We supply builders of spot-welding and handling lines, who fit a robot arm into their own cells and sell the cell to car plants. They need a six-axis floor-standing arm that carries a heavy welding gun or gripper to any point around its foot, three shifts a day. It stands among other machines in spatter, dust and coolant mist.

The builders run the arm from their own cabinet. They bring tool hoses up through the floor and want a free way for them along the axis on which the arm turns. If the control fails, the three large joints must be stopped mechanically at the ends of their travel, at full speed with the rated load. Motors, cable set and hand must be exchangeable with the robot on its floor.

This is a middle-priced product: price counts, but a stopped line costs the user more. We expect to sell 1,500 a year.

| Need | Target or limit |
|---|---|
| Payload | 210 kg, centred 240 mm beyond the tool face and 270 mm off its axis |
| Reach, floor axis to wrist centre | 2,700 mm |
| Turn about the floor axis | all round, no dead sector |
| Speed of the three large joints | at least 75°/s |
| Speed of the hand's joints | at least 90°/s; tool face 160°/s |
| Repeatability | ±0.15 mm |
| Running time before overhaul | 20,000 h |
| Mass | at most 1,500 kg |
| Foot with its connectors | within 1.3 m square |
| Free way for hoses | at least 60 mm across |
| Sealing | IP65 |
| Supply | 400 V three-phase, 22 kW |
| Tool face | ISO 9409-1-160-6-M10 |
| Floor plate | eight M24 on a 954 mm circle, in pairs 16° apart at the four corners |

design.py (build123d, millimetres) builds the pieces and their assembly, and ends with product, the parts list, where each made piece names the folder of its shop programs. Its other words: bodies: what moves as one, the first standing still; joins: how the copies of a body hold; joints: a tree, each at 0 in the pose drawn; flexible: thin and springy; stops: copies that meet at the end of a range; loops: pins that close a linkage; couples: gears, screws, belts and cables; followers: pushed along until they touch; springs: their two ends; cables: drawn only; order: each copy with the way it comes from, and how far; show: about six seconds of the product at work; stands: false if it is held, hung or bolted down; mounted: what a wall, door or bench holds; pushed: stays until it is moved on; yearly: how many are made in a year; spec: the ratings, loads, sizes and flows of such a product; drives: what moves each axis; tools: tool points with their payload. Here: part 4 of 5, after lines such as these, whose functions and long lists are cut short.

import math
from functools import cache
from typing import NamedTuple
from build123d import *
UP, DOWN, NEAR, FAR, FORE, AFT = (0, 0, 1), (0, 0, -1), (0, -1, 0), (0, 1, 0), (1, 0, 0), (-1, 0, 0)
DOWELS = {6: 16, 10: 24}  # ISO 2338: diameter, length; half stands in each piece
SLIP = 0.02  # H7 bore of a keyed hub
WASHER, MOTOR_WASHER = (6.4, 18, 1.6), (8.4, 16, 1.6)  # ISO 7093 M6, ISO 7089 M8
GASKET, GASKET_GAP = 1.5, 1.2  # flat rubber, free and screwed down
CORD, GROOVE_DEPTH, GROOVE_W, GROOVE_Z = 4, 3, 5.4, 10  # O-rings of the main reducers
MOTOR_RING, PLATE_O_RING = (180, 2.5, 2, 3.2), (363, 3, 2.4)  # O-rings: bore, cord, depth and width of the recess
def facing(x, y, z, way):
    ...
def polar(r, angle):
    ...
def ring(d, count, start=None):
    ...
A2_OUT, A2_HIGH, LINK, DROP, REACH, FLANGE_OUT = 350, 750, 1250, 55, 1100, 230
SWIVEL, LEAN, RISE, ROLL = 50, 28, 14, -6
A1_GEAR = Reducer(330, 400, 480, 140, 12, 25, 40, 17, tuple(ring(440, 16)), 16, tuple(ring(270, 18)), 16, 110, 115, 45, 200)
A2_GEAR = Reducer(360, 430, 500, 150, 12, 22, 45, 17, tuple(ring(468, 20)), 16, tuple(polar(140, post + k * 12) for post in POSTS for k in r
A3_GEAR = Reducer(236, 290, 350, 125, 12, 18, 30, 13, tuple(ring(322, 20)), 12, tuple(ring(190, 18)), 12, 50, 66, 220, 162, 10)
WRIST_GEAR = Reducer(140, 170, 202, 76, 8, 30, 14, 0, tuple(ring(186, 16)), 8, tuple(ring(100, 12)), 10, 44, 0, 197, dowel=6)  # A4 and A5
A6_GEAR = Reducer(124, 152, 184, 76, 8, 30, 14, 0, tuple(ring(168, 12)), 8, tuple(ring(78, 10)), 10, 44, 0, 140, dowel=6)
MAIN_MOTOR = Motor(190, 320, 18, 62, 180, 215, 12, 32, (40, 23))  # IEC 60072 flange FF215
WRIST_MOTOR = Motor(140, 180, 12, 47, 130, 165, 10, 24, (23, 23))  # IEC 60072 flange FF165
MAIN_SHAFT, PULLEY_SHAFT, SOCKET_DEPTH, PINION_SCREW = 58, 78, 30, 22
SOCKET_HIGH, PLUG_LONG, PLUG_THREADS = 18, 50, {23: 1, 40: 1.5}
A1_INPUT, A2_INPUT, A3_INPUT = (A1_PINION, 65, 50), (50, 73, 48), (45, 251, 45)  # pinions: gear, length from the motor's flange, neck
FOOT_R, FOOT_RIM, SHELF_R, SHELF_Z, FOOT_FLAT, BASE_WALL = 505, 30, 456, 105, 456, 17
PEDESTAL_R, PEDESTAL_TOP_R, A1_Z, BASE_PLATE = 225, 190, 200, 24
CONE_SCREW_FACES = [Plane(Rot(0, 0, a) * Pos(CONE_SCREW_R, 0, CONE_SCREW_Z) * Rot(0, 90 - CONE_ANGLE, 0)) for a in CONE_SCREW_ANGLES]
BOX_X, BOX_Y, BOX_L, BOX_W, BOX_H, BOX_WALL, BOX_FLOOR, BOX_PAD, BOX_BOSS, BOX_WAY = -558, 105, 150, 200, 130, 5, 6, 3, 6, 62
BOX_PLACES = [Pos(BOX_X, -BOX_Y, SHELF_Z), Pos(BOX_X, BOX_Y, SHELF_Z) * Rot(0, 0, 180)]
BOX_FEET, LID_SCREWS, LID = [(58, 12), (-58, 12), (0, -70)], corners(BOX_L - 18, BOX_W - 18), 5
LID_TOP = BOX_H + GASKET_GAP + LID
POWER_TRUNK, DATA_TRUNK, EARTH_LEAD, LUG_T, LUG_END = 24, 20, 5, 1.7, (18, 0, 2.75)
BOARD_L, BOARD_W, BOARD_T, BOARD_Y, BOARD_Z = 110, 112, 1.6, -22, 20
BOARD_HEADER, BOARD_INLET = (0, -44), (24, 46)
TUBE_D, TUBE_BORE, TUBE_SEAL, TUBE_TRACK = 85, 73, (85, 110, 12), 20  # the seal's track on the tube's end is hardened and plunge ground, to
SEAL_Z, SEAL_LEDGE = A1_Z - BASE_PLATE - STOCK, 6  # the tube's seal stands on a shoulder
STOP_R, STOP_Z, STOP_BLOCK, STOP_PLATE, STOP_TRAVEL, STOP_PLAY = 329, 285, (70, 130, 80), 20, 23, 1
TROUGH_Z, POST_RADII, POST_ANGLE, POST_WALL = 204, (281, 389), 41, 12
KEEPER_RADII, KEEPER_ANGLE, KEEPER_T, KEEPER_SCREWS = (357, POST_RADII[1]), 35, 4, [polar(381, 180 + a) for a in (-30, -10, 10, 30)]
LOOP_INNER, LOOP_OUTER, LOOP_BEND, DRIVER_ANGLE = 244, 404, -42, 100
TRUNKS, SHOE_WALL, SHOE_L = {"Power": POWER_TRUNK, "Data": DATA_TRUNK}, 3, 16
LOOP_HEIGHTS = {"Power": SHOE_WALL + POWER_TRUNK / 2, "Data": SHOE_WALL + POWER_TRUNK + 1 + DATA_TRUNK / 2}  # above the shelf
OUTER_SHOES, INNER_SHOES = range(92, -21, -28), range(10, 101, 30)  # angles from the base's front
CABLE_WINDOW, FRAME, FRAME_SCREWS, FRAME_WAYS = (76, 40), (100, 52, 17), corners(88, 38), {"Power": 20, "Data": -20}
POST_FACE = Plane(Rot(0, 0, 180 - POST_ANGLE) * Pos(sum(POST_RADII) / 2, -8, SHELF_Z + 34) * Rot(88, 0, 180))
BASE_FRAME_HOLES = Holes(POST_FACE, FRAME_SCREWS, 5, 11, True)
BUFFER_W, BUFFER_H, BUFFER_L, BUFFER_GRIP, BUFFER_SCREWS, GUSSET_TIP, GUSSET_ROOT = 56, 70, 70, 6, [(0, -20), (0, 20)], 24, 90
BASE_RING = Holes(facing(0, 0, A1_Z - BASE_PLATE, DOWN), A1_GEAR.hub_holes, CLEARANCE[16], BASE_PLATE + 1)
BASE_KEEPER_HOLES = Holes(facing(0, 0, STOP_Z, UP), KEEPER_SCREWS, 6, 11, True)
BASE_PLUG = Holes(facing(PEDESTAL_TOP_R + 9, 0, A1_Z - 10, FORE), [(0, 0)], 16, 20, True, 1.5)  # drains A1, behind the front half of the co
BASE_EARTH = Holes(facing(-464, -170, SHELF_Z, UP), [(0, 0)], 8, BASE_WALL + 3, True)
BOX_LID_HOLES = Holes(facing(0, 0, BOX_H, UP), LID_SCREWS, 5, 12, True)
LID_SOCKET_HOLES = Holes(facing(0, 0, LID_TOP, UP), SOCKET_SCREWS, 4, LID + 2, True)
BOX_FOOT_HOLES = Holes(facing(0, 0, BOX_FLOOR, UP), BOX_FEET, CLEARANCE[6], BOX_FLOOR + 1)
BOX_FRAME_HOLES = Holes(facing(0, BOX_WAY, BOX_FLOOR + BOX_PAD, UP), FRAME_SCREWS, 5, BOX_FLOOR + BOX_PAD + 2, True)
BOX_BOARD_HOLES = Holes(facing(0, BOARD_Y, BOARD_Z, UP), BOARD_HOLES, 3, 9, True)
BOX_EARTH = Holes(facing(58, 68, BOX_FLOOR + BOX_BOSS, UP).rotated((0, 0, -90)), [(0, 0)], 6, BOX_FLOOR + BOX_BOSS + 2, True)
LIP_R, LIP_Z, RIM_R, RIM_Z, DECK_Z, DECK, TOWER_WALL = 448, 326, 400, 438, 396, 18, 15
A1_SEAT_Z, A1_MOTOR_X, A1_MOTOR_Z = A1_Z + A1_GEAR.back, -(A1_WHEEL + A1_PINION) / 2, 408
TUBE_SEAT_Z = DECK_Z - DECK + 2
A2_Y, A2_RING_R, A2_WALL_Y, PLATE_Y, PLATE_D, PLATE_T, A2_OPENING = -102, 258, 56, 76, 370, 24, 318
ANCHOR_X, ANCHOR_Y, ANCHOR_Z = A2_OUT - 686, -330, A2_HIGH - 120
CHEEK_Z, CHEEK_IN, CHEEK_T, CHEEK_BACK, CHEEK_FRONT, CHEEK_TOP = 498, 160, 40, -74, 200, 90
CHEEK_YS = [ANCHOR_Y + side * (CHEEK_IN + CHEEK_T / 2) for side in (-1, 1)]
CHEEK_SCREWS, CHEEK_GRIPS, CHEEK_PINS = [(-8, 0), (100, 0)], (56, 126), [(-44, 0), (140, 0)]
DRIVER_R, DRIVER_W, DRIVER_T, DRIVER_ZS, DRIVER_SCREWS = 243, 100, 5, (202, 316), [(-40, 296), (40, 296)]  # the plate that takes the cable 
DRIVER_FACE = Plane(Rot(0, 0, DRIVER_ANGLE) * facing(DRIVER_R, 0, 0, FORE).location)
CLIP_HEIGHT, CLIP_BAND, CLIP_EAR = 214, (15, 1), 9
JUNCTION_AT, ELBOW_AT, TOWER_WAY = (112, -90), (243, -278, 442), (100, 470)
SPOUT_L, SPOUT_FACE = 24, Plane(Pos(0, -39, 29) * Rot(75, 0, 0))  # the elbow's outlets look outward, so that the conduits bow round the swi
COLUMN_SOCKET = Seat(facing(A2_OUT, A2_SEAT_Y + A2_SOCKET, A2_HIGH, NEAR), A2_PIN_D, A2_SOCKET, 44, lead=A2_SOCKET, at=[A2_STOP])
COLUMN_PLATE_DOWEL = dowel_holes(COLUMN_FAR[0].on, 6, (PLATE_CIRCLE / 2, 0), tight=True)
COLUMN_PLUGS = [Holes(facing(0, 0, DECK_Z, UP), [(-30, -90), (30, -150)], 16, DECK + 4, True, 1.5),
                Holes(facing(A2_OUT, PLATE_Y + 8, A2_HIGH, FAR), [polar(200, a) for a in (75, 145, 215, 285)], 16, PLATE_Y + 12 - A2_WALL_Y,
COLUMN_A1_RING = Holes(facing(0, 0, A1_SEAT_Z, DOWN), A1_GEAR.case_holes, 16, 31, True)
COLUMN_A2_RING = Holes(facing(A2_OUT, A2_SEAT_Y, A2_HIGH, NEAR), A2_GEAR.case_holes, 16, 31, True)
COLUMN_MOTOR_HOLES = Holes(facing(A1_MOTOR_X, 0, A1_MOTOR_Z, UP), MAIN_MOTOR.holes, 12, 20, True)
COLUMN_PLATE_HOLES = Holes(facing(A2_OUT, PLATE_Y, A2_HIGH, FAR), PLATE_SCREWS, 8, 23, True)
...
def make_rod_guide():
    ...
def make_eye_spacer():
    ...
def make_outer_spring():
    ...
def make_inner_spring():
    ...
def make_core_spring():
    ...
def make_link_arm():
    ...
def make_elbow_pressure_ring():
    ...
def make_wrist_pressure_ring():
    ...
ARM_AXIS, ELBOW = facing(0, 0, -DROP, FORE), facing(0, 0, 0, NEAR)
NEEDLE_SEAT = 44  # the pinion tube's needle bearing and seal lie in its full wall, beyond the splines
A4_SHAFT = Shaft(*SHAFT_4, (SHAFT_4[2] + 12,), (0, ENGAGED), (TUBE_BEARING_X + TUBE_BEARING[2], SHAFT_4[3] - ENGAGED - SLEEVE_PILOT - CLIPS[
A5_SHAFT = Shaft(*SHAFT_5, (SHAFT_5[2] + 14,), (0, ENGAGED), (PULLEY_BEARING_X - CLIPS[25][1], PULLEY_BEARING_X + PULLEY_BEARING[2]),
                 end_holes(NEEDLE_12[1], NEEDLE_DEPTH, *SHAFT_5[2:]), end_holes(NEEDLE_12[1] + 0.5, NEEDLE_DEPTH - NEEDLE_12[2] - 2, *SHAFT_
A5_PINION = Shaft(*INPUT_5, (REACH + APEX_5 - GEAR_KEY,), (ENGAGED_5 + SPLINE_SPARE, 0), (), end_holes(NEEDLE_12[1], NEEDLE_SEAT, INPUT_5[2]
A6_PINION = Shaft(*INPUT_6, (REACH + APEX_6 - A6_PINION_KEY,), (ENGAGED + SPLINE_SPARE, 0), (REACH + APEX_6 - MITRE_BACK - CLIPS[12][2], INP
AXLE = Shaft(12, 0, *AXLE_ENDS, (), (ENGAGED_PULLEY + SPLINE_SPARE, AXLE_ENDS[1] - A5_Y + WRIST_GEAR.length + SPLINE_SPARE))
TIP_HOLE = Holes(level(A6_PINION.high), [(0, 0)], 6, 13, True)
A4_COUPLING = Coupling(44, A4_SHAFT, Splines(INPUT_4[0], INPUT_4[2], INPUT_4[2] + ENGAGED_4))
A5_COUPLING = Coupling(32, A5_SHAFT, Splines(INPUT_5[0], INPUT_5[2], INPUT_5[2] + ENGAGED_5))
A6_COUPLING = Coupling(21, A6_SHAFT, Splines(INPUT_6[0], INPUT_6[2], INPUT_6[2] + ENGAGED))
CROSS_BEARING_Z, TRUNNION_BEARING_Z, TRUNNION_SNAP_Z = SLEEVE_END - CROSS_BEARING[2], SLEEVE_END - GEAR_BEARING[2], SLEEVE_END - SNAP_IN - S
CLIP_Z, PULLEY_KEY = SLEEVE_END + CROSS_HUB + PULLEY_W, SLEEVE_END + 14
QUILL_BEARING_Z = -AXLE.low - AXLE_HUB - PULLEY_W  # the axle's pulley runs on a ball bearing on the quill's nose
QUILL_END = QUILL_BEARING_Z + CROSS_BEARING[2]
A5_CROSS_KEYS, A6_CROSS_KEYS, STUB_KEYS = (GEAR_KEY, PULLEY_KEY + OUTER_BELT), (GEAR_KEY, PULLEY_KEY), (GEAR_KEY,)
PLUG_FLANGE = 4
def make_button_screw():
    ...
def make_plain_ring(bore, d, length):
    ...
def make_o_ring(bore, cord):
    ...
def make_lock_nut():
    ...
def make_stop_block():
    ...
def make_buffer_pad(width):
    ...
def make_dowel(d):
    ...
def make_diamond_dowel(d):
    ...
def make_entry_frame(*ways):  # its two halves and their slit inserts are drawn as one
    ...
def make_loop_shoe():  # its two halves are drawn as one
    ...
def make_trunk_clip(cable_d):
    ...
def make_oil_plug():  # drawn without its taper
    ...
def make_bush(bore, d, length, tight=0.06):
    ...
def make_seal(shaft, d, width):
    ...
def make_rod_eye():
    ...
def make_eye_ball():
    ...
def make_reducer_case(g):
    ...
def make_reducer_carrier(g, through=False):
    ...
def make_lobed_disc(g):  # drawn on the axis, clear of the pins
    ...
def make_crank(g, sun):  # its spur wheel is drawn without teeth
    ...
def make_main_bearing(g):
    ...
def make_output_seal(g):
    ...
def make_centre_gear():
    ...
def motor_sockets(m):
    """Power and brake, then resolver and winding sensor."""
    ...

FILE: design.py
def make_pulley(bore, hub_d, hub, flanged, set_screw, ball_bearing, engaged=0):
    with BuildPart() as pulley:
        discs(Plane.XY, hub_d, hub + 1)
        with BuildSketch(level(hub + 1)):
            Circle(PULLEY_R)
            with PolarLocations(PULLEY_R - 0.5, PULLEY_TEETH):
                Circle(1.6, mode=Mode.SUBTRACT)
        extrude(amount=PULLEY_W - 1)
        if flanged:
            for z in (hub, hub + PULLEY_W - 1):
                discs(level(z), 61, 1)
        if engaged:
            splined_socket(bore, 0, engaged)
            discs(level(engaged), bore + SLIP, PULLEY_W, mode=Mode.SUBTRACT)
        else:
            keyed_bore(bore, 0, hub + PULLEY_W)
        if ball_bearing:
            _, d, width = ball_bearing
            discs(level(hub + PULLEY_W), d + SLIP, -width, mode=Mode.SUBTRACT)  # the outer ring is bonded, so no press loads the balls
            discs(level(hub + PULLEY_W), d - 4, -width - 0.8, mode=Mode.SUBTRACT)
        if set_screw:
            discs(facing(0, 0, hub - PULLEY_SCREW, FORE), 4, hub_d, mode=Mode.SUBTRACT)
    return pulley.part


def make_belt(centres):  # drawn without its teeth
    with BuildPart() as belt:
        with BuildSketch():
            with Locations((centres / 2, 0)):
                SlotCenterToCenter(centres, 2 * (PULLEY_R + BELT_BACK))
                SlotCenterToCenter(centres, 2 * PULLEY_R + 0.04, mode=Mode.SUBTRACT)
        extrude(amount=BELT_W / 2, both=True)
    return belt.part


def make_wrist_belt(apex, roller_x):  # drawn without its teeth
    centres, c, apart = -apex, roller_x - apex, PULLEY_R + BELT_BACK + ROLLER_D / 2
    first, second = [math.degrees(math.atan2(ROLLER_Z, run) + math.acos(apart / math.hypot(run, ROLLER_Z))) for run in (c, centres - c)]
    with BuildPart() as belt:
        with BuildSketch():
            for r, mode in ((PULLEY_R + BELT_BACK, Mode.ADD), (PULLEY_R + 0.02, Mode.SUBTRACT)):
                leaves, lands = Vector(polar(r, first)), Vector(centres, 0) + polar(r, 180 - second)
                onto, off = [Vector(c, ROLLER_Z) - polar(apart - r, angle) for angle in (first, 180 - second)]
                with BuildLine():
                    Line((0, -r), (centres, -r))
                    ThreePointArc((centres, -r), (centres + r, 0), lands)
                    Line(lands, off)
                    ThreePointArc(off, (c, ROLLER_Z - apart + r), onto)
                    Line(onto, leaves)
                    ThreePointArc(leaves, (-r, 0), (0, -r))
                make_face(mode=mode)
        extrude(amount=BELT_W / 2, both=True)
    return belt.part


# Where the links stand

BASE = Rot(0, 0, -SWIVEL)
UPPER = Pos(A2_OUT, 0, A2_HIGH) * Rot(0, -LEAN, 0)
ARM = UPPER * Pos(0, 0, LINK) * Rot(0, LEAN - RISE, 0)
NECK = ARM * Pos(REACH, 0, -DROP)
WRIST = NECK * Rot(ROLL, 0, 0)


def point(frame, x=0, y=0, z=0):
    return [round(v, 3) for v in (frame * Pos(x, y, z)).position]


def way(frame, direction=UP):
    return [round(v, 6) for v in (frame * Pos(*direction)).position - frame.position]


PIN_AT = point(UPPER, PIN_X, ANCHOR_Y, PIN_Z)
STRETCH = math.hypot(PIN_AT[0] - ANCHOR_X, PIN_AT[2] - ANCHOR_Z)
BALANCER = Pos(ANCHOR_X, ANCHOR_Y, ANCHOR_Z) * Rot(0, -math.degrees(math.asin((PIN_AT[2] - ANCHOR_Z) / STRETCH)), 0)
PISTON_X = STRETCH - EYE_L - ROD_L - ROD_FOOT
SPRING_FITTED = BARREL_FRONT - END_WALL - SPRING_SEAT[2] - PISTON_X

PLACES, BODIES, JOINS = {}, {"base": []}, []
DIAMOND_NAMES = {6: "Dowel 6", 10: "Clocking dowel 10"}


def stand(name, body, *places):
    """Stands copies of a piece on a body, and gives their names."""
    known = PLACES.setdefault(name, [])
    names = [f"{name}-{len(known) + k + 1}" for k in range(len(places))]
    known.extend(places)
    BODIES.setdefault(body, []).extend(names)
    return names


def pressed(names, into, how="press"):
    JOINS.extend([name, into[0], how] for name in names)
    return names


def bonded(names, into):
    """With anaerobic retaining compound, which also seals the seat."""
    return pressed(names, into, "glue")


def put(names, frame=None, travel=60, direction=UP):
    return {"put": names, "from": way(frame, direction), "travel": travel} if frame else {"put": names}


def aside(name, steps, *how):
    return [{"group": name, "steps": steps}, put(["@" + name], *how)]


def screwed(name, body, frame, holes, lift=0, travel=30):
    places = [frame * place for place in holes.places(lift)]
    return put(stand(name, body, *places), places[0], travel)


def screws(d, length, body, frame, holes, grip=0, sunk=2):
    """Class 10.9. Every screw and set screw goes in with medium-strength thread lock."""
    return screwed(f"Screw M{d}x{length}", body, frame, holes, grip, length + sunk)


def key(d, body, frame, z):
    return put(stand("Key {}x{}".format(*KEYS[d]), body, frame * key_face(d, z).location), frame, 6, FAR)


def set_screw(d, body, frame, bore, z):
    return put(stand(f"Set screw M{d}", body, frame * facing(bore / 2 + 6, 0, z, FORE).location), frame, 14, FORE)


def mitre_gear(bore, body, frame, *way_in):
    return [put(stand(f"Mitre gear {bore}", body, frame), *way_in), set_screw(4, body, frame, bore, GEAR_SCREW)]


def retainer(body, holes, travel):
    at = WRIST * holes.on.location
    return [put(stand("Bearing retainer", body, at), at, travel), screws(5, 12, body, WRIST, holes, RETAINER_T, 90)]


def stop_pin(name, body, casting, frame, socket):
    floor = frame * socket.on.location * Pos(*socket.at[0])
    return put(bonded(stand(name, body, floor), casting), floor, socket.high + 40)


def buffer_pads(name, faces_of_pads):
    return [step for holes in faces_of_pads for step in (put(stand(name, "link arm", UPPER * holes.on.location), UPPER * holes.on.location, 10), screws(6, 20, "link arm", UPPER, holes, BUFFER_GRIP, BUFFER_L))]


def dowels(body, piece, frame, holes):
    """The last is a diamond; a keyed ram presses it in with its relief toward the spigot or the round dowel."""
    d = round(holes.d)
    *round_ones, diamond = [frame * place for place in holes.places(-DOWELS[d] / 2)]
    return put(pressed(stand(f"Dowel {d}", body, *round_ones) + stand(DIAMOND_NAMES[d], body, diamond), piece), diamond, 30)


def seal(name, body, piece, frame, travel, direction=DOWN):
    """Its lip looks along the frame's z, toward the oil."""
    return put(pressed(stand(name, body, frame), piece), frame, travel, direction)


def needles(size, frame, body, tube, travel, direction=DOWN):
    return put(pressed(stand(f"Needle bearing {size[0]} cup", body, frame), tube) + stand(f"Needle bearing {size[0]} rollers", body, frame), frame, travel, direction)


def earth_stud(body, frame, holes, travel=20):
    return [screwed("Earth lug", body, frame, holes, travel=travel), screws(6, 12, body, frame, holes, LUG_T, travel)]


def entry_frame(name, body, frame, holes, *path):
    """The path leads from the frame's place outward."""
    return [{"put": stand(name, body, frame * holes.on.location), "path": list(path)},
            {"put": stand("Screw M5x25", body, *[frame * place for place in holes.places(FRAME[2])]), "path": list(path)}]


def bearing(number, frame, outer, inner, outer_fit=pressed):
    """Both rings, each fast on its (body, piece)."""
    return [name for race, (body, seat), fit in (("outer", outer, outer_fit), ("inner", inner, pressed)) for name in fit(stand(f"Bearing {number} {race} ring", body, frame), seat)]


def motor(kind, rotor, m, frame, body, spins, turn=0):
    names = [n for part in ("housing", "brake", "resolver") for n in stand(f"{kind} motor {part}", body, frame)]
    return names + stand(rotor, spins, frame * Rot(0, 0, turn))


def plugs(m, frame, body):
    return put([stand("Motor plug" if d == 23 else "Main power plug", body, frame * socket.location)[0] for socket, d in zip(motor_sockets(m), m.plugs)], frame, 45, FORE)


def main_drive(axis, frame, body, in_oil=True):
    unit = motor("Main", "Main motor rotor", MAIN_MOTOR, frame, body, f"{axis} rotor")
    steps = [put(unit), put(stand(f"{axis} pinion", f"{axis} rotor", frame), frame, 70), set_screw(6, f"{axis} rotor", frame, MAIN_MOTOR.shaft, PINION_SCREW)]
    if in_oil:
        steps.append(put(stand("Motor O-ring", body, frame * Pos(0, 0, MOTOR_RING[2] / 2)), frame, 80))
    return aside(f"{axis} drive", steps, frame, 320, DOWN)


def reducer(kind, g, frame, outer, inner, turn=0):
    """Its case stands on one body, and its carrier, turned by so much, on another."""
    hub = frame * Rot(0, 0, turn)
    return [*stand(f"{kind} reducer case", outer, frame), *stand(f"{kind} main bearing", outer, *[frame * Pos(0, 0, -k * g.length) for k in (0.34, 0.83)]),
            *stand(f"{kind} output seal", outer, frame * Pos(0, 0, -g.proud) * Rot(180, 0, 0)), *stand(f"{kind} reducer carrier", inner, hub),
            *stand(f"{kind} lobed disc", inner, *[hub * Pos(0, 0, -k * g.length) for k in (0.5, 0.68)]),
            *stand(f"{kind} case O-ring", outer, frame * Pos(0, 0, -g.back - GROOVE_Z)),
            *(stand(f"{kind} crank", inner, *[hub * Pos(*p) for p in ring(2 * g.crank, 3, 0)]) + stand(f"{kind} face O-ring", inner, hub * Pos(0, 0, -GROOVE_DEPTH / 2)) if g.crank else [])]


def wrist_reducer(axis, frame, outer, inner, shaft, turn=0):
    kind, g = ("A6", A6_GEAR) if axis == "A6" else ("Wrist", WRIST_GEAR)
    return reducer(kind, g, frame, outer, inner, turn) + stand(f"{axis} input shaft", shaft, frame * Rot(0, 0, turn))


def set_pulley(name, body, frame, bore, direction):
    return [put(stand(name, body, frame), frame, 90, direction), set_screw(4, body, frame, bore, PULLEYS[name][2] - PULLEY_SCREW)]


# A1
HERE, UNDER_LID = Location(), Pos(0, 0, -(GASKET + GASKET_GAP) / 2)
A1_AT, A1_MOTOR = facing(0, 0, A1_Z, DOWN).location, facing(A1_MOTOR_X, 0, A1_MOTOR_Z, DOWN).location
CONE, DRIVER_AT = BASE * Pos(0, 0, SHELF_Z), DRIVER_FACE.location
base, column = stand("Base", "base", BASE), stand("Column", "column", HERE)
base_steps = [
    put(base), seal("Tube seal", "base", base, Pos(0, 0, SEAL_Z), 60, UP), screwed("Oil plug", "base", BASE, BASE_PLUG, -6),
    put(stand("Stop block", "stop block", BASE * Pos(-STOP_R, 0, TROUGH_Z)), HERE, 100), put(stand("Stop keeper", "base", BASE * Pos(0, 0, STOP_Z)), HERE), screws(6, 12, "base", BASE, BASE_KEEPER_HOLES, KEEPER_T)]
cover_steps = [*[put(stand("Conical cover", "base", half), half, 450, FORE) for half in (CONE, CONE * Rot(0, 0, 180))],
               *[put(stand(name, "base", CONE * face.offset(lift).location), CONE * face.location, 20) for face in CONE_SCREW_FACES for name, lift in (("Large washer", 0), ("Button screw", WASHER[2]))],
               screws(8, 12, "base", BASE, BASE_EARTH)]  # takes the earth cable from the cabinet
turret_steps = [
    put(column), screwed("Gauge cartridge", "column", HERE, COLUMN_GAUGES[0]), *[dowels("column", column, HERE, holes) for holes in (*COLUMN_DOWELS, COLUMN_PLATE_DOWEL)],
    put(stand("Loop driver", "column", DRIVER_AT), DRIVER_AT, 20), screws(8, 16, "column", HERE, COLUMN_DRIVER_HOLES, DRIVER_T),
    *[put(stand(f"{kind} trunk clip", "column", DRIVER_AT * Pos(u, CLIP_HEIGHT, DRIVER_T) * Rot(0, 0, 180 * (u < 0))), DRIVER_AT, 20) for kind, u in FRAME_WAYS.items()],
    screws(5, 12, "column", DRIVER_AT, DRIVER_CLIP_HOLES, 2 * CLIP_BAND[1]),
    put(bonded(stand("Cable tube", "column", Pos(0, 0, TUBE_SEAT_Z)), column), A1_AT, 180),
    put(reducer("A1", A1_GEAR, A1_AT, "column", "base", SWIVEL) + stand("A1 centre gear", "A1 centre gear", A1_AT), A1_AT, 200),
    screws(16, 50, "column", HERE, COLUMN_A1_RING, A1_GEAR.thick - A1_GEAR.sunk),
    screwed("Oil plug", "column", HERE, COLUMN_PLUGS[0]),
    *[{"put": stand("Oil plug", "column", place), "path": [way(place, (0, 0, 16)), way(place, (-u / 2, -v / 2, 0)), way(place, (0, 0, 300))]}
      for place, (u, v) in zip(COLUMN_PLUGS[1].places(), COLUMN_PLUGS[1].at)]]

# Balancer
ROD_AT, EYE_AT = BALANCER * ALONG_X.offset(PISTON_X).location, BALANCER * facing(STRETCH, 0, 0, NEAR).location
CHEEKS = [facing(ANCHOR_X, y, ANCHOR_Z, NEAR).location for y in CHEEK_YS]
barrel, cheeks = stand("Balancer housing", "balancer", BALANCER), stand("Balancer cheek", "column", *CHEEKS)
balancer_steps = [
    put(barrel), put(stand("Rod guide", "balancer", BALANCER * BARREL_GUIDE_HOLES.on.location), ROD_AT, 90), screws(5, 16, "balancer", BALANCER, BARREL_GUIDE_HOLES, GUIDE_FLANGE),
    *[put(bonded(stand("Trunnion race", "balancer", BALANCER * journal.on.location), barrel), BALANCER * journal.on.location) for _, journal in BARREL_SIDES],
    put(stand("Spring seat", "balancer", ROD_AT * Pos(0, 0, SPRING_FITTED)), ROD_AT, 560, DOWN),
    put(stand("Outer spring", "balancer", ROD_AT) + stand("Inner spring", "balancer", ROD_AT) + stand("Core spring", "balancer", ROD_AT * Pos(0, 0, CORE_STEP)), ROD_AT, 560, DOWN),
    # A press squeezes the springs, and a split spacer behind the lock nut holds the rod out until it is pinned; these tools are left out
    *aside("piston and rod", [put(stand("Balancer rod", "rod", ROD_AT)), put(stand("Piston", "rod", ROD_AT), ROD_AT, 30, DOWN), screws(20, 50, "rod", ROD_AT, ROD_HOLES[0], PISTON_WEB, PISTON_T),
                              put(bonded(stand("Spring guide", "rod", ROD_AT * Pos(0, 0, CORE_STEP)), ["Piston-1"]), ROD_AT, ROD_L + 20)], ROD_AT, 660, DOWN),
    *aside("rod end", [put(stand("Rod eye", "rod", EYE_AT) + stand("Rod eye ball", "link arm", EYE_AT)), put(stand("Lock nut", "rod", ROD_AT * Pos(0, 0, ROD_FOOT + ROD_L)), ROD_AT, 60, DOWN)], ROD_AT),
    *[put(stand("Eye spacer", "link arm", side * Pos(0, 0, BALL_W / 2)), side, 10) for side in (EYE_AT, EYE_AT * Rot(180, 0, 0))],
    put(stand("Balancer cover", "balancer", BALANCER * BARREL_END_HOLES.on.location), ROD_AT, 30, DOWN), screws(12, 35, "balancer", BALANCER, BARREL_END_HOLES, END_COVER),
    *[step for k, side in enumerate((UP, DOWN)) for step in aside(f"cheek {k + 1}", [
        put(cheeks[k:k + 1]), put(pressed(stand("Trunnion bush", "column", CHEEKS[k] * Pos(0, 0, -CHEEK_T / 2)), cheeks[k:]), CHEEKS[k])], CHEEKS[k], 60, side)]]
closing_steps = [{"group": "balancer", "steps": balancer_steps}, {"put": ["@balancer"], "path": [[0, 0, 20], [-500, 0, 0], [0, 0, 200]]},
                 *[screws(16, grip + 24, "column", HERE, holes) for holes, grip in zip(COLUMN_CHEEK_HOLES, CHEEK_GRIPS)],
                 *aside("base", base_steps, HERE, 200, DOWN), screws(16, 50, "base", BASE, BASE_RING)]

# A2
A2_AT, PLATE_AT = facing(A2_OUT, A2_Y, A2_HIGH, NEAR).location, SHOULDER.offset(PLATE_Y).location
A2_MOTOR = facing(A2_OUT, PLATE_Y + PLATE_T, A2_HIGH, NEAR).location * Rot(0, 0, 180)
link = stand("Link arm", "link arm", UPPER)
shoulder_steps = [
    put(reducer("A2", A2_GEAR, A2_AT, "column", "link arm", LEAN), A2_AT, 120), screws(16, 55, "column", HERE, COLUMN_A2_RING, A2_GEAR.thick - A2_GEAR.sunk),
    stop_pin("Stop pin", "column", column, HERE, COLUMN_SOCKET), screwed("Gauge cartridge", "column", HERE, COLUMN_GAUGES[1]),
    *aside("link arm", [put(link), *buffer_pads("Shoulder buffer pad", A2_PAD_HOLES), *buffer_pads("Elbow buffer pad", A3_PAD_HOLES), dowels("link arm", link, UPPER, LINK_DOWEL)], A2_AT, 120),
    screws(16, 150, "link arm", UPPER, LINK_A2_RING, 0.84 * A2_GEAR.length), *[screwed("Oil plug", "link arm", UPPER, holes) for holes in LINK_PLUGS],
    *earth_stud("link arm", UPPER, LINK_EARTH, 200),
    *aside("motor plate", [put(stand("Motor plate", "column", PLATE_AT)), put(stand("Plate O-ring", "column", PLATE_AT * Pos(0, 0, PLATE_O_RING[2] / 2)), PLATE_AT, 10, DOWN)], PLATE_AT, 300),
    screwed("Bonded seal", "column", HERE, COLUMN_PLATE_HOLES, PLATE_T, 300), screws(8, 40, "column", HERE, COLUMN_PLATE_HOLES, PLATE_T + 1)]
motor_steps = [*main_drive("A1", A1_MOTOR, "column"), screws(12, 35, "column", HERE, COLUMN_MOTOR_HOLES, MAIN_MOTOR.flange),
               *main_drive("A2", A2_MOTOR, "column"), screws(12, 30, "column", PLATE_AT, PLATE_MOTOR_HOLES, MAIN_MOTOR.flange),
               put(stand("Rod pin", "link arm", UPPER * LINK_OUTER[0].on.location), A2_AT, 140), screwed("Set screw M8", "link arm", UPPER, PIN_LOCK, PIN_GROOVE[0] / 2 + 25 - LUG_R, 40),
               screwed("Set screw M12", "link arm", UPPER * LINK_OUTER[0].on.location, PIN_PULLER)]  # keeps the puller's thread clean

# Wrist
TUBE_AT, SHAFTS_AT = ARM * ARM_AXIS.location, WRIST * ALONG_X.offset(-REACH).location
STUB_AT, AXLE_AT, COVER_AT = WRIST * ALONG_X.location, WRIST * facing(0, 0, 0, FAR).location, WRIST * BODY_COVER_HOLES.on.offset(GASKET_GAP).location
A4_AT, A5_AT, A6_AT = WRIST * facing(A4_X, 0, 0, AFT).location, AXLE_AT * Pos(0, 0, A5_Y), STUB_AT * Pos(0, 0, A6_X)
HOUSING_AT = NECK * ALONG_X.offset(WRIST_BACK).location
wrist, swing, housing = stand("Wrist body", "wrist", WRIST), stand("Swing housing", "swing", WRIST), stand("Wrist rear housing", "forearm", HOUSING_AT)
forearm, stub, axle = stand("Forearm", "forearm", ARM), stand("A6 stub shaft", "A6 stub", STUB_AT), stand("A5 axle", "A5 axle", AXLE_AT)
tube_4, tube_5, shaft_6 = stand("A4 drive tube", "A4 tube", TUBE_AT), stand("A5 drive tube", "A5 tube", SHAFTS_AT), stand("A6 drive shaft", "A6 shaft", SHAFTS_AT)
pinion_5, pinion_6, input_4 = stand("A5 pinion tube", "A5 tube", SHAFTS_AT), stand("A6 pinion shaft", "A6 shaft", SHAFTS_AT), ["A4 input shaft-1"]


def across(x):
    return WRIST * facing(x, 0, 0, NEAR).location


def circlip(body, frame, z, shaft, d=20, travel=80, direction=UP):
    return put(pressed(stand("Circlip" if d == 20 else f"Circlip {d}", body, frame * Pos(0, 0, z)), shaft, "snap"), frame, travel, direction)


def wrist_belt(axis, apex):
    holes = BODY_ROLLER_HOLES[axis]
    at = WRIST * holes.on.location
    belt = stand(f"{axis} belt", "wrist", across(apex) * Pos(0, 0, 1 + PULLEY_W / 2 - ROLLERS[axis][1]))
    return [{"put": belt, "in_place": "threaded"},  # the endless belt is slid over the pulley that has no flanges
            put(stand("Tension roller hub", "wrist", at) + stand("Tension roller wheel", f"{axis} roller", at), at), screws(6, 25, "wrist", WRIST, holes, ROLLER_GRIP, 10)]


def cartridge(piece, body, sleeve_piece, holder, x, fastening, extra=0, pulley="Cross pulley", outboard=(6004, CROSS_BEARING_Z)):
    """A mitre gear on its shaft, in two bearings and a sleeve; the pulley follows once the sleeve is screwed down."""
    frame = across(x) * Rot(0, 0, 180 / MITRE_TEETH)
    shaft, sleeve = stand(piece, body, frame), stand(sleeve_piece, holder, across(x))
    inner, outer = [put(bearing(number, frame * Pos(0, 0, z), (holder, sleeve), (body, shaft), fit), frame, 130) for number, z, fit in ((6004, MITRE_BACK, bonded), (*outboard, pressed))]
    steps = [put(shaft), key(20, body, frame, GEAR_KEY), *mitre_gear(20, body, frame, frame, 150), inner,
             *aside(f"{body} sleeve", [put(sleeve), seal("Cross seal", holder, sleeve, frame * Pos(0, 0, CROSS_SEAL_Z) * Rot(180, 0, 0), 30, UP),
                                       put(stand("Sleeve O-ring", holder, frame * Pos(0, 0, SLEEVE_RING_Z)), frame, 30, DOWN)], frame, 130), outer]
    if extra:
        steps.append(put(stand("Pulley spacer", body, frame * Pos(0, 0, SLEEVE_END)), frame, 70))
    if holder == "swing":
        steps.append(seal("Shaft seal 12", body, shaft, frame * Pos(0, 0, QUILL_END - 0.5) * Rot(180, 0, 0), 20))
        steps.append(put(bearing(61816, frame * Pos(0, 0, SWING_BEARING_Z), ("wrist", wrist), (holder, sleeve)), frame, 90, DOWN))
    steps.append(key(20, body, frame, PULLEY_KEY + extra))
    return [*aside(body, steps, frame, 170), fastening, put(stand(pulley, body, frame * Pos(0, 0, SLEEVE_END + extra)), frame, 70), circlip(body, frame, CLIP_Z + extra, shaft)]


def coupled(axis, body, frame, c):
    return [put(stand(f"{axis} coupling", body, frame), frame, 140), screwed("Set screw M4x4", body, frame, c.screw, (c.shaft.d - c.d) / 2 + 4, 10)]


COLLAR_AT = STUB_AT * Pos(0, 0, APEX_5 - MITRE_BACK - GEAR_BEARING[2] - 14)
swing_steps = [
    put(swing), *[dowels("swing", swing, WRIST, holes) for holes in SWING_DOWELS],
    *aside("A6 stub", [put(stub), key(20, "A6 stub", STUB_AT, STUB_KEYS[0]), *mitre_gear(20, "A6 stub", STUB_AT, STUB_AT, 30, DOWN),
                       put(bearing(6304, STUB_AT * Pos(0, 0, STUB_BEARING_X), ("swing", swing), ("A6 stub", stub)), STUB_AT, 100),
                       circlip("A6 stub", STUB_AT, STUB_BEARING_X + GEAR_BEARING[2], stub)], STUB_AT, 160),
    *retainer("swing", SWING_RETAINER_HOLES, 90),
    put(wrist_reducer("A6", A6_AT, "swing", "flange", "A6 stub"), A6_AT), screws(8, 30, "swing", WRIST, SWING_A6_RING, WRIST_GEAR.thick),
    put(wrist_reducer("A5", A5_AT, "swing", "wrist", "A5 axle"), A5_AT, 90), screws(8, 30, "swing", WRIST, SWING_A5_RING, WRIST_GEAR.thick),
    screwed("Oil plug", "swing", WRIST, SWING_PLUG)]
wrist_steps = [
    put(wrist), *[screwed("A5 buffer", "wrist", WRIST, holes) for holes in BODY_BUFFER_HOLES], screwed("Gauge cartridge", "wrist", WRIST, BODY_GAUGE),
    dowels("wrist", wrist, WRIST, BODY_DOWEL), screwed("Oil plug", "wrist", WRIST, BODY_PLUGS), needles(NEEDLE_12, WRIST * BODY_NEEDLE_SEAT.on.location, "wrist", wrist, 70, UP),
    *aside("A6 pinion", [put(pinion_6), circlip("A6 shaft", SHAFTS_AT, A6_PINION.grooves[0], pinion_6, 12), key(12, "A6 shaft", SHAFTS_AT, A6_PINION.keys[0]),
                         *mitre_gear(12, "A6 shaft", STUB_AT * Pos(0, 0, APEX_6) * Rot(0, 180, 0), STUB_AT, 90)], STUB_AT, 260, DOWN),
    circlip("A6 shaft", SHAFTS_AT, A6_PINION.grooves[1], pinion_6, 12, 30),
    put(bearing(6901, SHAFTS_AT * Pos(0, 0, A6_PINION.high - TIP_BEARING[2]), ("wrist", wrist), ("A6 shaft", pinion_6)), STUB_AT, 20),

    screwed("Large washer", "A6 shaft", SHAFTS_AT, TIP_HOLE), screwed("Button screw", "A6 shaft", SHAFTS_AT, TIP_HOLE, WASHER[2]),
    put(pressed(stand("End cap", "wrist", STUB_AT * Pos(0, 0, TIP_X)), wrist), STUB_AT, 20),
    *aside("A5 pinion", [put(pinion_5), needles(NEEDLE_12, SHAFTS_AT * Pos(0, 0, A5_PINION.low + NEEDLE_SEAT - NEEDLE_12[2]), "A5 tube", pinion_5, 60),
                         seal("Shaft seal 12", "A5 tube", pinion_5, SHAFTS_AT * Pos(0, 0, A5_PINION.low + NEEDLE_SEAT - NEEDLE_12[2] - RING_12[2]), 40),
                         put(stand("Shaft collar", "A5 tube", COLLAR_AT), STUB_AT), set_screw(6, "A5 tube", COLLAR_AT, A5_PINION.d, 7),
                         put(bearing(6304, STUB_AT * Pos(0, 0, APEX_5 - MITRE_BACK) * Rot(0, 180, 0), ("wrist", wrist), ("A5 tube", pinion_5)), STUB_AT), key(20, "A5 tube", SHAFTS_AT, A5_PINION.keys[0]),
                         *mitre_gear(20, "A5 tube", STUB_AT * Pos(0, 0, APEX_5) * Rot(0, 180, 0), STUB_AT, 30)], STUB_AT, 300, DOWN),
    *retainer("wrist", BODY_RETAINER_HOLES, 300),
    *aside("swing", swing_steps, STUB_AT, 220), put(stand("Centring plug", "wrist", AXLE_AT * Pos(0, 0, FORK_OUT)), AXLE_AT), screws(10, 45, "wrist", WRIST, BODY_A5_RING, PLUG_FLANGE),
    put(axle, AXLE_AT, 230, DOWN),
    *cartridge("A5 cross shaft", "A5 cross", "Cross sleeve", "wrist", APEX_5, screws(5, 16, "wrist", WRIST, BODY_SLEEVE_HOLES[0], SLEEVE_END + POCKET_FLOOR_Y), OUTER_BELT),
    *cartridge("A6 cross shaft", "A6 cross", "Cross sleeve", "wrist", APEX_6, screws(5, 16, "wrist", WRIST, BODY_SLEEVE_HOLES[1], SLEEVE_END + POCKET_FLOOR_Y)),
    *cartridge("Quill", "quill", "Trunnion sleeve", "swing", 0, screws(5, 30, "swing", WRIST, SWING_TRUNNION_HOLES, SLEEVE_END + DRUM_NEAR), pulley="Quill pulley", outboard=(6304, TRUNNION_BEARING_Z)),
    *wrist_belt("A6", APEX_6),
    put(bearing(6004, across(0) * Pos(0, 0, QUILL_BEARING_Z), ("A5 axle", ["Axle pulley-1"]), ("quill", ["Quill-1"]), bonded), across(0), 40),
    *set_pulley("Axle pulley", "A5 axle", AXLE_AT * Pos(0, 0, AXLE.low), AXLE.d, DOWN),
    *wrist_belt("A5", APEX_5), put(stand("Cover gasket", "wrist", COVER_AT * UNDER_LID), COVER_AT),
    put(stand("Wrist cover", "wrist", COVER_AT), COVER_AT), screws(6, 25, "wrist", COVER_AT, COVER_HOLES), screwed("Painted plug", "wrist", COVER_AT, COVER_PLUG),
    put(wrist_reducer("A4", A4_AT, "wrist", "forearm", "A4 tube", 180 + ROLL), STUB_AT, 250, DOWN), screws(8, 30, "wrist", WRIST, BODY_A4_RING, WRIST_GEAR.thick),
    needles(NEEDLE_20, TUBE_AT * Pos(0, 0, INPUT_4[2] + RING_20[2] + 1), "A4 tube", input_4, 100), seal("Shaft seal 20", "A4 tube", input_4, TUBE_AT * Pos(0, 0, INPUT_4[2] + 1), 100),
    *aside("rear housing", [put(housing), dowels("forearm", housing, HOUSING_AT, HOUSING_DOWELS[0])], STUB_AT, 160, DOWN),
    put(stand("Wrist pressure ring", "forearm", HOUSING_AT * HOUSING_HUB_RING.on.location), STUB_AT, 110, DOWN), screws(10, 55, "forearm", HOUSING_AT, HOUSING_HUB_RING, WRIST_RING[2]),
    seal("A4 input seal", "forearm", housing, HOUSING_AT * Pos(0, 0, -5), 110),
    *aside("flange", [put(stand("Tool flange", "flange", A6_AT)), dowels("flange", ["Tool flange-1"], A6_AT, TOOL_DOWEL)], A6_AT),
    screws(10, 25, "flange", A6_AT, TOOL_RING), screwed("Gauge cartridge", "flange", A6_AT, TOOL_GAUGE)]

# A3 and the wrist's motors
A3_AT, A3_MOTOR = ARM * facing(0, A3_Y, 0, NEAR).location, ARM * facing(0, A3_MOTOR_Y, 0, NEAR).location
HATCH_AT = ARM * ARM_HATCH_HOLES.on.offset(GASKET_GAP).location
WRIST_MOTORS = [ARM * facing(ARM_BACK, 0, z, FORE).location for z in MOTOR_ZS]


def belt_drive(axis, frame, x, toward):
    """The belt is hung slack on the shaft's pulley; the motor's pulley, which has no flanges, enters it and is drawn outward."""
    belt = ARM * Plane((x, 0, -DROP), x_dir=toward, z_dir=FORE).location
    unit = motor("Wrist", "Wrist motor rotor", WRIST_MOTOR, frame, "forearm", f"{axis} rotor")
    pulley = set_pulley("Motor pulley", f"{axis} rotor", frame * Pos(0, 0, x - PULLEY_HUB - PULLEY_W / 2 - ARM_BACK), WRIST_MOTOR.shaft, UP)
    return [{"put": stand("Motor belt", "forearm", belt), "in_place": "threaded"},  # the endless belt is looped in through the middle motor's seat
            {"group": f"{axis} drive", "steps": [put(unit), *pulley]},
            {"put": [f"@{axis} drive"], "path": [way(ARM, (-5, 0, 0)), way(ARM, (0, 0, -MOTOR_OFFER * toward[2])), way(ARM, (-100, 0, 0))]}]


wrist_screws = [{"put": stand("Screw M8x45", "forearm", HOUSING_AT * Pos(u, v, HOUSING_FLANGE)), "path": [way(HOUSING_AT, (0, 0, 47)), way(HOUSING_AT, (u, v, 0))]} for u, v in WRIST_SCREWS]
A4_PULLEY_AT = TUBE_AT * Pos(0, 0, TUBE_BEARING_X) * Rot(0, 180, 0)
shaft_steps = [
    put(tube_5), needles(NEEDLE_12, SHAFTS_AT * Pos(0, 0, A5_SHAFT.low + NEEDLE_DEPTH - NEEDLE_12[2]), "A5 tube", tube_5, 160),
    needles(NEEDLE_12, SHAFTS_AT * Pos(0, 0, A5_SHAFT.high - NEEDLE_DEPTH), "A5 tube", tube_5, 160, UP), circlip("A5 tube", SHAFTS_AT, A5_SHAFT.grooves[1], tube_5, 25, 50, DOWN),
    *aside("A6 shaft", [put(shaft_6), *coupled("A6", "A6 shaft", SHAFTS_AT, A6_COUPLING)], TUBE_AT, 780), *coupled("A5", "A5 tube", SHAFTS_AT, A5_COUPLING)]
arm_steps = [
    put(forearm), *[screwed("Oil plug", "forearm", ARM, holes) for holes in (ARM_PLUGS, *ARM_FILLERS)],
    put(pressed(stand("A3 input seal", "forearm", ARM * ELBOW.offset(-A3_POT_Y - 10).location), forearm), A3_AT, 120),
    put(reducer("A3", A3_GEAR, A3_AT, "forearm", "link arm", LEAN - RISE), A3_AT, 120), screws(12, 40, "forearm", ARM, ARM_A3_RING, A3_GEAR.thick - A3_GEAR.sunk),
    stop_pin("Elbow stop pin", "forearm", forearm, ARM, ARM_SOCKET), *earth_stud("forearm", ARM, ARM_EARTH), screwed("Gauge cartridge", "forearm", ARM, ARM_GAUGE), dowels("forearm", forearm, ARM, ARM_DOWEL),
    put(bearing(6007, TUBE_AT * Pos(0, 0, TUBE_BEARING_X), ("forearm", forearm), ("A4 tube", tube_4)), TUBE_AT, 140, DOWN),
    put(stand("Tube bearing cap", "forearm", A4_PULLEY_AT), TUBE_AT, 140, DOWN), screws(5, 16, "forearm", ARM, ARM_CAP_HOLES, TUBE_CAP_NIP + TUBE_CAP[2], 100),
    *aside("A4 tube", [put(tube_4), *[circlip("A4 tube", TUBE_AT, z, tube_4, 35, 40, end) for z, end in zip(A4_SHAFT.grooves, (DOWN, UP))], *coupled("A4", "A4 tube", TUBE_AT, A4_COUPLING)], TUBE_AT, 810),
    key(35, "A4 tube", TUBE_AT, A4_SHAFT.keys[0]), *set_pulley("A4 pulley", "A4 tube", A4_PULLEY_AT, A4_SHAFT.d, UP),
    put(bearing(61905, A4_PULLEY_AT * Pos(0, 0, A4_HUB + PULLEY_W - PULLEY_BEARING[2]), ("A4 tube", ["A4 pulley-1"]), ("A5 tube", tube_5), bonded), A4_PULLEY_AT, 90),
    *aside("inner shafts", shaft_steps, TUBE_AT, 860), circlip("A5 tube", SHAFTS_AT, A5_SHAFT.grooves[0], tube_5, 25, 90, DOWN),
    key(25, "A5 tube", SHAFTS_AT, A5_SHAFT.keys[0]), *set_pulley("A5 pulley", "A5 tube", SHAFTS_AT * Pos(0, 0, A5_SHAFT.low), A5_SHAFT.d, DOWN),
    *aside("wrist", wrist_steps, TUBE_AT, 110), *wrist_screws, screwed("Gauge cartridge", "forearm", HOUSING_AT, HOUSING_GAUGE),
    *belt_drive("A4", WRIST_MOTORS[0], TUBE_BEARING_X - A4_HUB - PULLEY_W / 2, DOWN), *belt_drive("A5", WRIST_MOTORS[1], A5_SHAFT.low + PULLEY_HUB + PULLEY_W / 2, UP),
    put(motor("Wrist", "A6 motor rotor", WRIST_MOTOR, WRIST_MOTORS[2], "forearm", "A6 shaft", ROLL), TUBE_AT, 60, DOWN),
    *[step for holes in ARM_WRIST_MOTOR_HOLES[:2] for step in (screwed("Washer M8", "forearm", ARM, holes, WRIST_MOTOR.flange), screws(8, 30, "forearm", ARM, holes, WRIST_MOTOR.flange + MOTOR_WASHER[2]))],
    screws(10, 25, "forearm", ARM, ARM_WRIST_MOTOR_HOLES[2], WRIST_MOTOR.flange),
    put(stand("Hatch gasket", "forearm", HATCH_AT * UNDER_LID), HATCH_AT), put(stand("Belt hatch", "forearm", HATCH_AT), HATCH_AT, 30), screws(5, 12, "forearm", ARM, ARM_HATCH_HOLES, GASKET_GAP + HATCH_T),
    *main_drive("A3", A3_MOTOR, "forearm", in_oil=False), screws(12, 35, "forearm", ARM, ARM_MOTOR_HOLES, MAIN_MOTOR.flange)]
elbow_steps = [*aside("arm", arm_steps, ARM, 150, FAR), put(stand("Elbow pressure ring", "link arm", UPPER * LINK_A3_RING.on.location), A3_AT, 150), screws(12, 55, "link arm", UPPER, LINK_A3_RING, ELBOW_RING[2])]

# Harness
BOXES = [BASE * place for place in BOX_PLACES]
LIDS = [box * Pos(0, 0, LID_TOP - LID) for box in BOXES]
boxes = stand("Junction box", "base", *BOXES)
BOARD_AT = BOXES[1] * Pos(0, BOARD_Y, BOARD_Z)
CONDUIT_COLLAR = UPPER * LINK_COLLAR_HOLES.on.location
JUNCTION, ARM_BOX, CONDUIT_FOOT, CLAMP = COLUMN_JUNCTION_HOLES.on.location, ARM * ARM_JUNCTION.location, COLUMN_ELBOW_HOLES.on.location, ARM * CLAMP_PAD.location
deck_steps = [{"put": stand("Column distributor", "column", JUNCTION), "path": [[0, 0, 60], [0, -500, 0]]}, screws(6, 20, "column", HERE, COLUMN_JUNCTION_HOLES, 10),
              put(stand("Conduit elbow", "column", CONDUIT_FOOT), HERE, 20), screws(6, 60, "column", HERE, COLUMN_ELBOW_HOLES, CLAMP_SIZE[2]), *earth_stud("column", HERE, COLUMN_EARTH)]
harness_steps = [
    put(stand("Forearm distributor", "forearm", ARM_BOX), ARM_BOX), screws(6, 20, "forearm", ARM, ARM_JUNCTION_HOLES, 10),
    put(stand("Conduit clamp", "forearm", CLAMP), CLAMP), screws(6, 60, "forearm", ARM, ARM_CLAMP_HOLES, CLAMP_SIZE[2]),
    {"put": stand("Conduit collar", "link arm", CONDUIT_COLLAR), "path": [way(UPPER, (0, 0, 80)), way(UPPER, (0, -120, 0))]}, screws(6, 25, "link arm", UPPER, LINK_COLLAR_HOLES, COLLAR_EAR, 60),
    plugs(MAIN_MOTOR, A1_MOTOR, "column"), plugs(MAIN_MOTOR, A2_MOTOR, "column"), plugs(MAIN_MOTOR, A3_MOTOR, "forearm"), *[plugs(WRIST_MOTOR, frame, "forearm") for frame in WRIST_MOTORS],
    *entry_frame("Trunk frame", "column", HERE, COLUMN_FRAME_HOLES, [0, 0, -27], way(DRIVER_AT, (0, 0, 16)), [145, 0, 0], [0, 0, -50], [0, 300, 0]),
    *entry_frame("Trunk frame", "base", BASE, BASE_FRAME_HOLES, way(BASE * POST_FACE.location, (0, 0, 27)), [0, 0, 30], way(BASE * POST_FACE.location, (-300, 0, 0))),
    *[{"put": stand("Loop shoe", body, BASE * radial(a, r, SHELF_Z + 0.2).location), "path": [[0, 0, 30], way(BASE * Rot(0, 0, a), (300, 0, 0))]}
      for body, r, angles in (("column", LOOP_INNER, INNER_SHOES), ("base", LOOP_OUTER, OUTER_SHOES)) for a in angles],
    *cover_steps, put(boxes, HERE), *[screws(6, 20, "base", box, BOX_FOOT_HOLES, sunk=BOX_H) for box in BOXES],
    *[step for kind, box in zip(TRUNKS, BOXES) for step in (*entry_frame(f"{kind} frame", "base", box, BOX_FRAME_HOLES, [0, 0, BOX_H + 30]), *earth_stud("base", box, BOX_EARTH, BOX_H))],
    put(stand("Resolver board", "base", BOARD_AT), HERE, 130), screws(3, 8, "base", BOXES[1], BOX_BOARD_HOLES, BOARD_T, BOX_H),
    put(stand("Lid gasket", "base", *[lid * UNDER_LID for lid in LIDS]), HERE), put(stand("Box lid", "base", *LIDS), HERE), *[screws(5, 16, "base", box, BOX_LID_HOLES, GASKET_GAP + LID) for box in BOXES],
    *[put(stand(name, "base", box * Pos(0, BOX_WAY, LID_TOP)), HERE) for name, box in zip(("Power connector", "Data connector"), BOXES)],
    *[screws(4, 8, "base", box, LID_SOCKET_HOLES, 4, 40) for box in BOXES]]


def cable(d, *stops):
    """Stops are (body, frame, point, direction)."""
    return {"d": d, "finish": "black plastic", "through": [[body, point(frame, *at), way(frame, Vector(direction).normalized())] for body, frame, at, direction in stops]}


def round_a1(body, r, angle, z, sense, rise=0):
    """A stop on a circle about A1, at an angle from the base's front."""
    return body, BASE * Rot(0, 0, angle), (r, 0, z), (0, sense, rise)


def trunk(kind, box, side, *start):
    """From a box under the ledge into the hollow stop post, out at its end, round the loop to its driver, and through deck and tower to the column's distributor."""
    d, u, z = TRUNKS[kind], FRAME_WAYS[kind], SHELF_Z + LOOP_HEIGHTS[kind]
    bend, bow, r = LOOP_BEND + SWIVEL * LOOP_INNER / (LOOP_INNER + LOOP_OUTER), (LOOP_OUTER - LOOP_INNER) / 2, sum(POST_RADII) / 2 - u
    post, deck = BASE * POST_FACE.location, COLUMN_FRAME_HOLES.on.location
    foot = DRIVER_ANGLE + SWIVEL + math.degrees((u + z - CLIP_HEIGHT) / LOOP_INNER)
    return cable(d, *start, ("base", box, (0, BOX_WAY, BOX_FLOOR), DOWN), ("base", BASE, (BOX_X + 82, side * (BOX_Y - BOX_WAY), 30), FORE),
                 ("base", BASE, (-376 + 6 * side, 20 + 44 * side, 56), (0.8, 0.55, 0.4)), round_a1("base", r, 157, 114, -1, 0.5),
                 ("base", post, (u, 0, -20), UP), ("base", post, (u, 0, FRAME[2]), UP), *[round_a1("base", LOOP_OUTER, a, z, -1) for a in (*OUTER_SHOES, bend)],
                 ("base", BASE * Rot(0, 0, bend), (LOOP_INNER + bow, -bow, z), AFT), round_a1("base", LOOP_INNER, bend, z, 1), *[round_a1("column", LOOP_INNER, a, z, 1) for a in (*INNER_SHOES, foot)],
                 ("column", DRIVER_AT, (u, CLIP_HEIGHT, DRIVER_T + CLIP_BAND[1] + d / 2), FAR), ("column", deck, (u, 0, FRAME[2]), DOWN), ("column", deck, (u, 0, -DECK), DOWN),
                 ("column", HERE, (34, 211 - 29 * side, 497), (1, -0.6, 0)), ("column", HERE, (TOWER_WAY[0] - 12 * side, 70, TOWER_WAY[1] - 16), NEAR),
                 ("column", JUNCTION, (-12 - 18 * side, JUNCTION_SIZE[1] / 2, 50), NEAR))


def motor_leads(m, frame, body, route):
    """The power and the resolver lead of one motor; route(k, tip) gives the stops after the plug."""
    return [cable(d, (body, frame * socket.location, (0, 0, PLUG_LONG), UP), *route(k, socket.origin.Z)) for k, (d, socket) in enumerate(zip((11, 8), motor_sockets(m)))]


def arm_outlet(slot, k):
    return "forearm", ARM_BOX, (36 - 24 * slot, JUNCTION_SIZE[1] / 2, 18 + 26 * k), NEAR


def wrist_route(slot, z):
    def route(k, along):
        x, y = ARM_BACK + along, 170 + 16 * slot
        return [("forearm", ARM, (x + 20, y, z + 50), (0.4, 0, 1)), ("forearm", ARM, (-150, y, 190 + 14 * k), FORE),
                ("forearm", ARM, (140, y - 10, 140 + 22 * k), (1, -0.2, -0.2)), arm_outlet(4 - slot, k)]
    return route


def conduit(side, bow, in_cup, *over_elbow):  # over the elbow it bows outboard, with the slack for both ends of A3's range
    u = side * CONDUIT_PITCH / 2
    return cable(CONDUIT_D, *[("column", CONDUIT_FOOT * SPOUT_FACE.location, (u, 0, z), UP) for z in (6 - SPOUT_L, 0)], ("column", HERE, *bow), ("link arm", UPPER, *in_cup), ("link arm", UPPER, (30 + u, -300, 400), UP),
                 *[("link arm", CONDUIT_COLLAR, (u + x, y, COLLAR_EAR / 2), FAR) for x, y in ((-12, -170), (0, -12), (0, 12))], *[("forearm", ARM, *stop) for stop in over_elbow],
                 *[("forearm", CLAMP, (u, y, CLAMP_SIZE[2] / 2), FAR) for y in (-26, 24)], ("forearm", ARM_BOX, (side * 21 - 5, -JUNCTION_SIZE[1] / 2, 31 - side * 9), FAR))


def earth_lead(body, frame, holes, *start):
    return cable(EARTH_LEAD, *start, (body, frame * holes.on.location, LUG_END, AFT))


CABLES = [
    trunk("Power", BOXES[0], -1, ("base", BOXES[0], (0, BOX_WAY, LID_TOP - 16), DOWN)),
    trunk("Data", BOXES[1], 1, ("base", BOARD_AT, (*BOARD_HEADER, BOARD_T), UP), ("base", BOXES[1], (0, -2, 88), FAR), ("base", BOXES[1], (0, BOX_WAY, 26), DOWN)),
    cable(5, ("base", BOXES[1], (20, BOX_WAY, LID_TOP - 16), DOWN), ("base", BOARD_AT, (*BOARD_INLET, BOARD_T), DOWN)),
    *motor_leads(MAIN_MOTOR, A1_MOTOR, "column", lambda k, _: [("column", HERE, (18 + 14 * k, -50 - 8 * k, 612), (0.05, -0.5, -1)), ("column", JUNCTION, (-40, 24 * k - 12, JUNCTION_SIZE[2]), (0.3, 0, -1))]),
    *motor_leads(MAIN_MOTOR, A2_MOTOR, "column", lambda k, _: [("column", HERE, (150 - 20 * k, 285, 720), (0, -1, -0.7)), ("column", HERE, (120 - 20 * k, 190, 560), (-0.1, -0.5, -1)),
                                                              ("column", HERE, (110 - 20 * k, 60, TOWER_WAY[1] + 14), NEAR), ("column", JUNCTION, (-24 * k, JUNCTION_SIZE[1] / 2, 84), NEAR)]),
    cable(CONDUIT_D, ("column", JUNCTION, (JUNCTION_SIZE[0] / 2, 16, 24), FORE), ("column", HERE, (260, -90, 418), (1, -0.4, 0.05)), ("column", HERE, (350, -146, 456), (0.6, -1, 0.3)),
          ("column", HERE, (354, -208, 465), (-0.4, -1, 0.08)), ("column", CONDUIT_FOOT, (CLAMP_SIZE[0] / 2, 0, 25), AFT)),
    cable(24, ("column", JUNCTION, (JUNCTION_SIZE[0] / 2, -22, 24), FORE), ("column", HERE, (248, -186, 434), (0.1, -1, 0.35)), ("column", CONDUIT_FOOT, (10, CLAMP_SIZE[1] / 2, 25), (-0.4, -0.8, 0.3))),
    conduit(-1, ((298, -429, 555), (0.41, -0.27, 1)), ((-13, -275, 62), (-0.17, 0.87, 1)), ((-32, -366, 8), (0.18, -0.87, 1)), ((94, -449, 115), (1, 0.02, 0.24)), ((196, -397, 124), (0.76, 1, -0.12))),
    conduit(1, ((346, -408, 573), (0.31, -0.1, 1)), ((25, -296, 64), (-0.31, 0.96, 1)), ((19, -387, 26), (0.37, -1, 0.76)), ((115, -458, 81), (1, -0.14, 0.2)), ((221, -422, 95), (0.97, 1, 0.04))),
    *motor_leads(MAIN_MOTOR, A3_MOTOR, "forearm", lambda k, _: [("forearm", ARM, (250 + 16 * k, 260, 70), (0.3, -1, 0.4)), arm_outlet(0, k)]),
    *[lead for slot, n in ((1, 1), (2, 2), (3, 0)) for lead in motor_leads(WRIST_MOTOR, WRIST_MOTORS[n], "forearm", wrist_route(slot, MOTOR_ZS[n]))],
    *[earth_lead("base", box, BOX_EARTH, ("base", box, (40, BOX_WAY, LID_TOP - 16), DOWN), ("base", box, (61, 30, 44), DOWN)) for box in BOXES],
    earth_lead("column", HERE, COLUMN_EARTH, ("column", JUNCTION, (14, -JUNCTION_SIZE[1] / 2, 14), NEAR)),
    earth_lead("link arm", UPPER, LINK_EARTH, ("column", CONDUIT_FOOT * SPOUT_FACE.location, (0, -16, -18), UP), ("column", HERE, (332, -430, 556), (0.36, -0.18, 1)),
               ("link arm", UPPER, (14, -300, 10), (0, 1, 0.3)), ("link arm", UPPER, (0, -180, 0), FAR)),
    earth_lead("forearm", ARM, ARM_EARTH, ("forearm", ARM_BOX, (JUNCTION_SIZE[0] / 2, 20, 12), FORE), ("forearm", ARM, (294, 100, 70), (-0.2, 0.7, -1)))]

def copies(name, piece):
    return [place * piece for place in PLACES[name]]


if __name__ == "__main__":
    assembly = Compound(children=[
        *copies("Base", make_base()),  # Base
        *copies("Column", make_column()),  # Column
        *copies("Stop block", make_stop_block()),  # Stop block
        *copies("Stop keeper", make_stop_keeper()),  # Stop keeper
        *copies("Tube seal", make_seal(*TUBE_SEAL)),  # Tube seal
        *copies("Oil plug", make_oil_plug()),  # Oil plug
        *copies("Shoulder buffer pad", make_buffer_pad(BUFFER_W)),  # Shoulder buffer pad
        *copies("Elbow buffer pad", make_buffer_pad(A3_BUFFER_W)),  # Elbow buffer pad
        *copies("Loop driver", make_loop_driver()),  # Loop driver
        *copies("Trunk frame", make_entry_frame(*FRAME_WAYS.items())),  # Trunk frame
        *copies("Loop shoe", make_loop_shoe()),  # Loop shoe
        *copies("Power trunk clip", make_trunk_clip(POWER_TRUNK)),  # Power trunk clip
        *copies("Data trunk clip", make_trunk_clip(DATA_TRUNK)),  # Data trunk clip
        *copies("Dowel 6", make_diamond_dowel(6)),  # Dowel 6
        *copies("Dowel 10", make_dowel(10)),  # Dowel 10
        *copies("Clocking dowel 10", make_diamond_dowel(10)),  # Clocking dowel 10
        *copies("Conical cover", make_conical_cover()),  # Conical cover
        *copies("Large washer", make_plain_ring(*WASHER)),  # Large washer
        *copies("Button screw", make_button_screw()),  # Button screw
        *copies("Gauge cartridge", make_gauge_cartridge()),  # Gauge cartridge
        *copies("A1 reducer case", make_reducer_case(A1_GEAR)),  # A1 reducer case
        *copies("A1 main bearing", make_main_bearing(A1_GEAR)),  # A1 main bearing
        *copies("A1 output seal", make_output_seal(A1_GEAR)),  # A1 output seal
        *copies("A1 reducer carrier", make_reducer_carrier(A1_GEAR)),  # A1 reducer carrier
        *copies("A1 lobed disc", make_lobed_disc(A1_GEAR)),  # A1 lobed disc
        *copies("A1 crank", make_crank(A1_GEAR, A1_GEAR.bore)),  # A1 crank
        *copies("A1 case O-ring", make_o_ring(A1_GEAR.case - 2 * GROOVE_DEPTH, CORD)),  # A1 case O-ring
        *copies("A1 face O-ring", make_o_ring(A1_GEAR.face_ring, CORD)),  # A1 face O-ring
        *copies("A1 centre gear", make_centre_gear()),  # A1 centre gear
        *copies("Cable tube", make_cable_tube()),  # Cable tube
        *copies("Balancer housing", make_balancer_housing()),  # Balancer housing
        *copies("Balancer cheek", make_balancer_cheek()),  # Balancer cheek
        *copies("Rod guide", make_rod_guide()),  # Rod guide
        *copies("Trunnion race", make_plain_ring(TRUNNION_D, RACE_D, CHEEK_T)),  # Trunnion race
        *copies("Outer spring", make_outer_spring()),  # Outer spring
        *copies("Inner spring", make_inner_spring()),  # Inner spring
        *copies("Core spring", make_core_spring()),  # Core spring
        *copies("Balancer rod", make_balancer_rod()),  # Balancer rod
        *copies("Piston", make_piston()),  # Piston
        *copies("Spring guide", make_spring_guide()),  # Spring guide
        *copies("Spring seat", make_spring_seat()),  # Spring seat
        *copies("Rod eye", make_rod_eye()),  # Rod eye
        *copies("Rod eye ball", make_eye_ball()),  # Rod eye ball
        *copies("Lock nut", make_lock_nut()),  # Lock nut
        *copies("Eye spacer", make_eye_spacer()),  # Eye spacer
        *copies("Balancer cover", make_balancer_cover()),  # Balancer cover
        *copies("Trunnion bush", make_bush(RACE_D, BUSH_D, CHEEK_T, tight=0.1)),  # Trunnion bush
        *copies("Link arm", make_link_arm()),  # Link arm
        *copies("A2 reducer case", make_reducer_case(A2_GEAR)),  # A2 reducer case
        *copies("A2 main bearing", make_main_bearing(A2_GEAR)),  # A2 main bearing
        *copies("A2 output seal", make_output_seal(A2_GEAR)),  # A2 output seal
        *copies("A2 reducer carrier", make_reducer_carrier(A2_GEAR, through=True)),  # A2 reducer carrier
        *copies("A2 lobed disc", make_lobed_disc(A2_GEAR)),  # A2 lobed disc
        *copies("A2 crank", make_crank(A2_GEAR, A2_INPUT[0])),  # A2 crank
        *copies("A2 case O-ring", make_o_ring(A2_GEAR.case - 2 * GROOVE_DEPTH, CORD)),  # A2 case O-ring
        *copies("A2 face O-ring", make_o_ring(A2_GEAR.face_ring, CORD)),  # A2 face O-ring
        *copies("Stop pin", make_stop_pin()),  # Stop pin
        *copies("Elbow stop pin", make_elbow_stop_pin()),  # Elbow stop pin
        *copies("Elbow pressure ring", make_elbow_pressure_ring()),  # Elbow pressure ring
        *copies("Wrist pressure ring", make_wrist_pressure_ring()),  # Wrist pressure ring
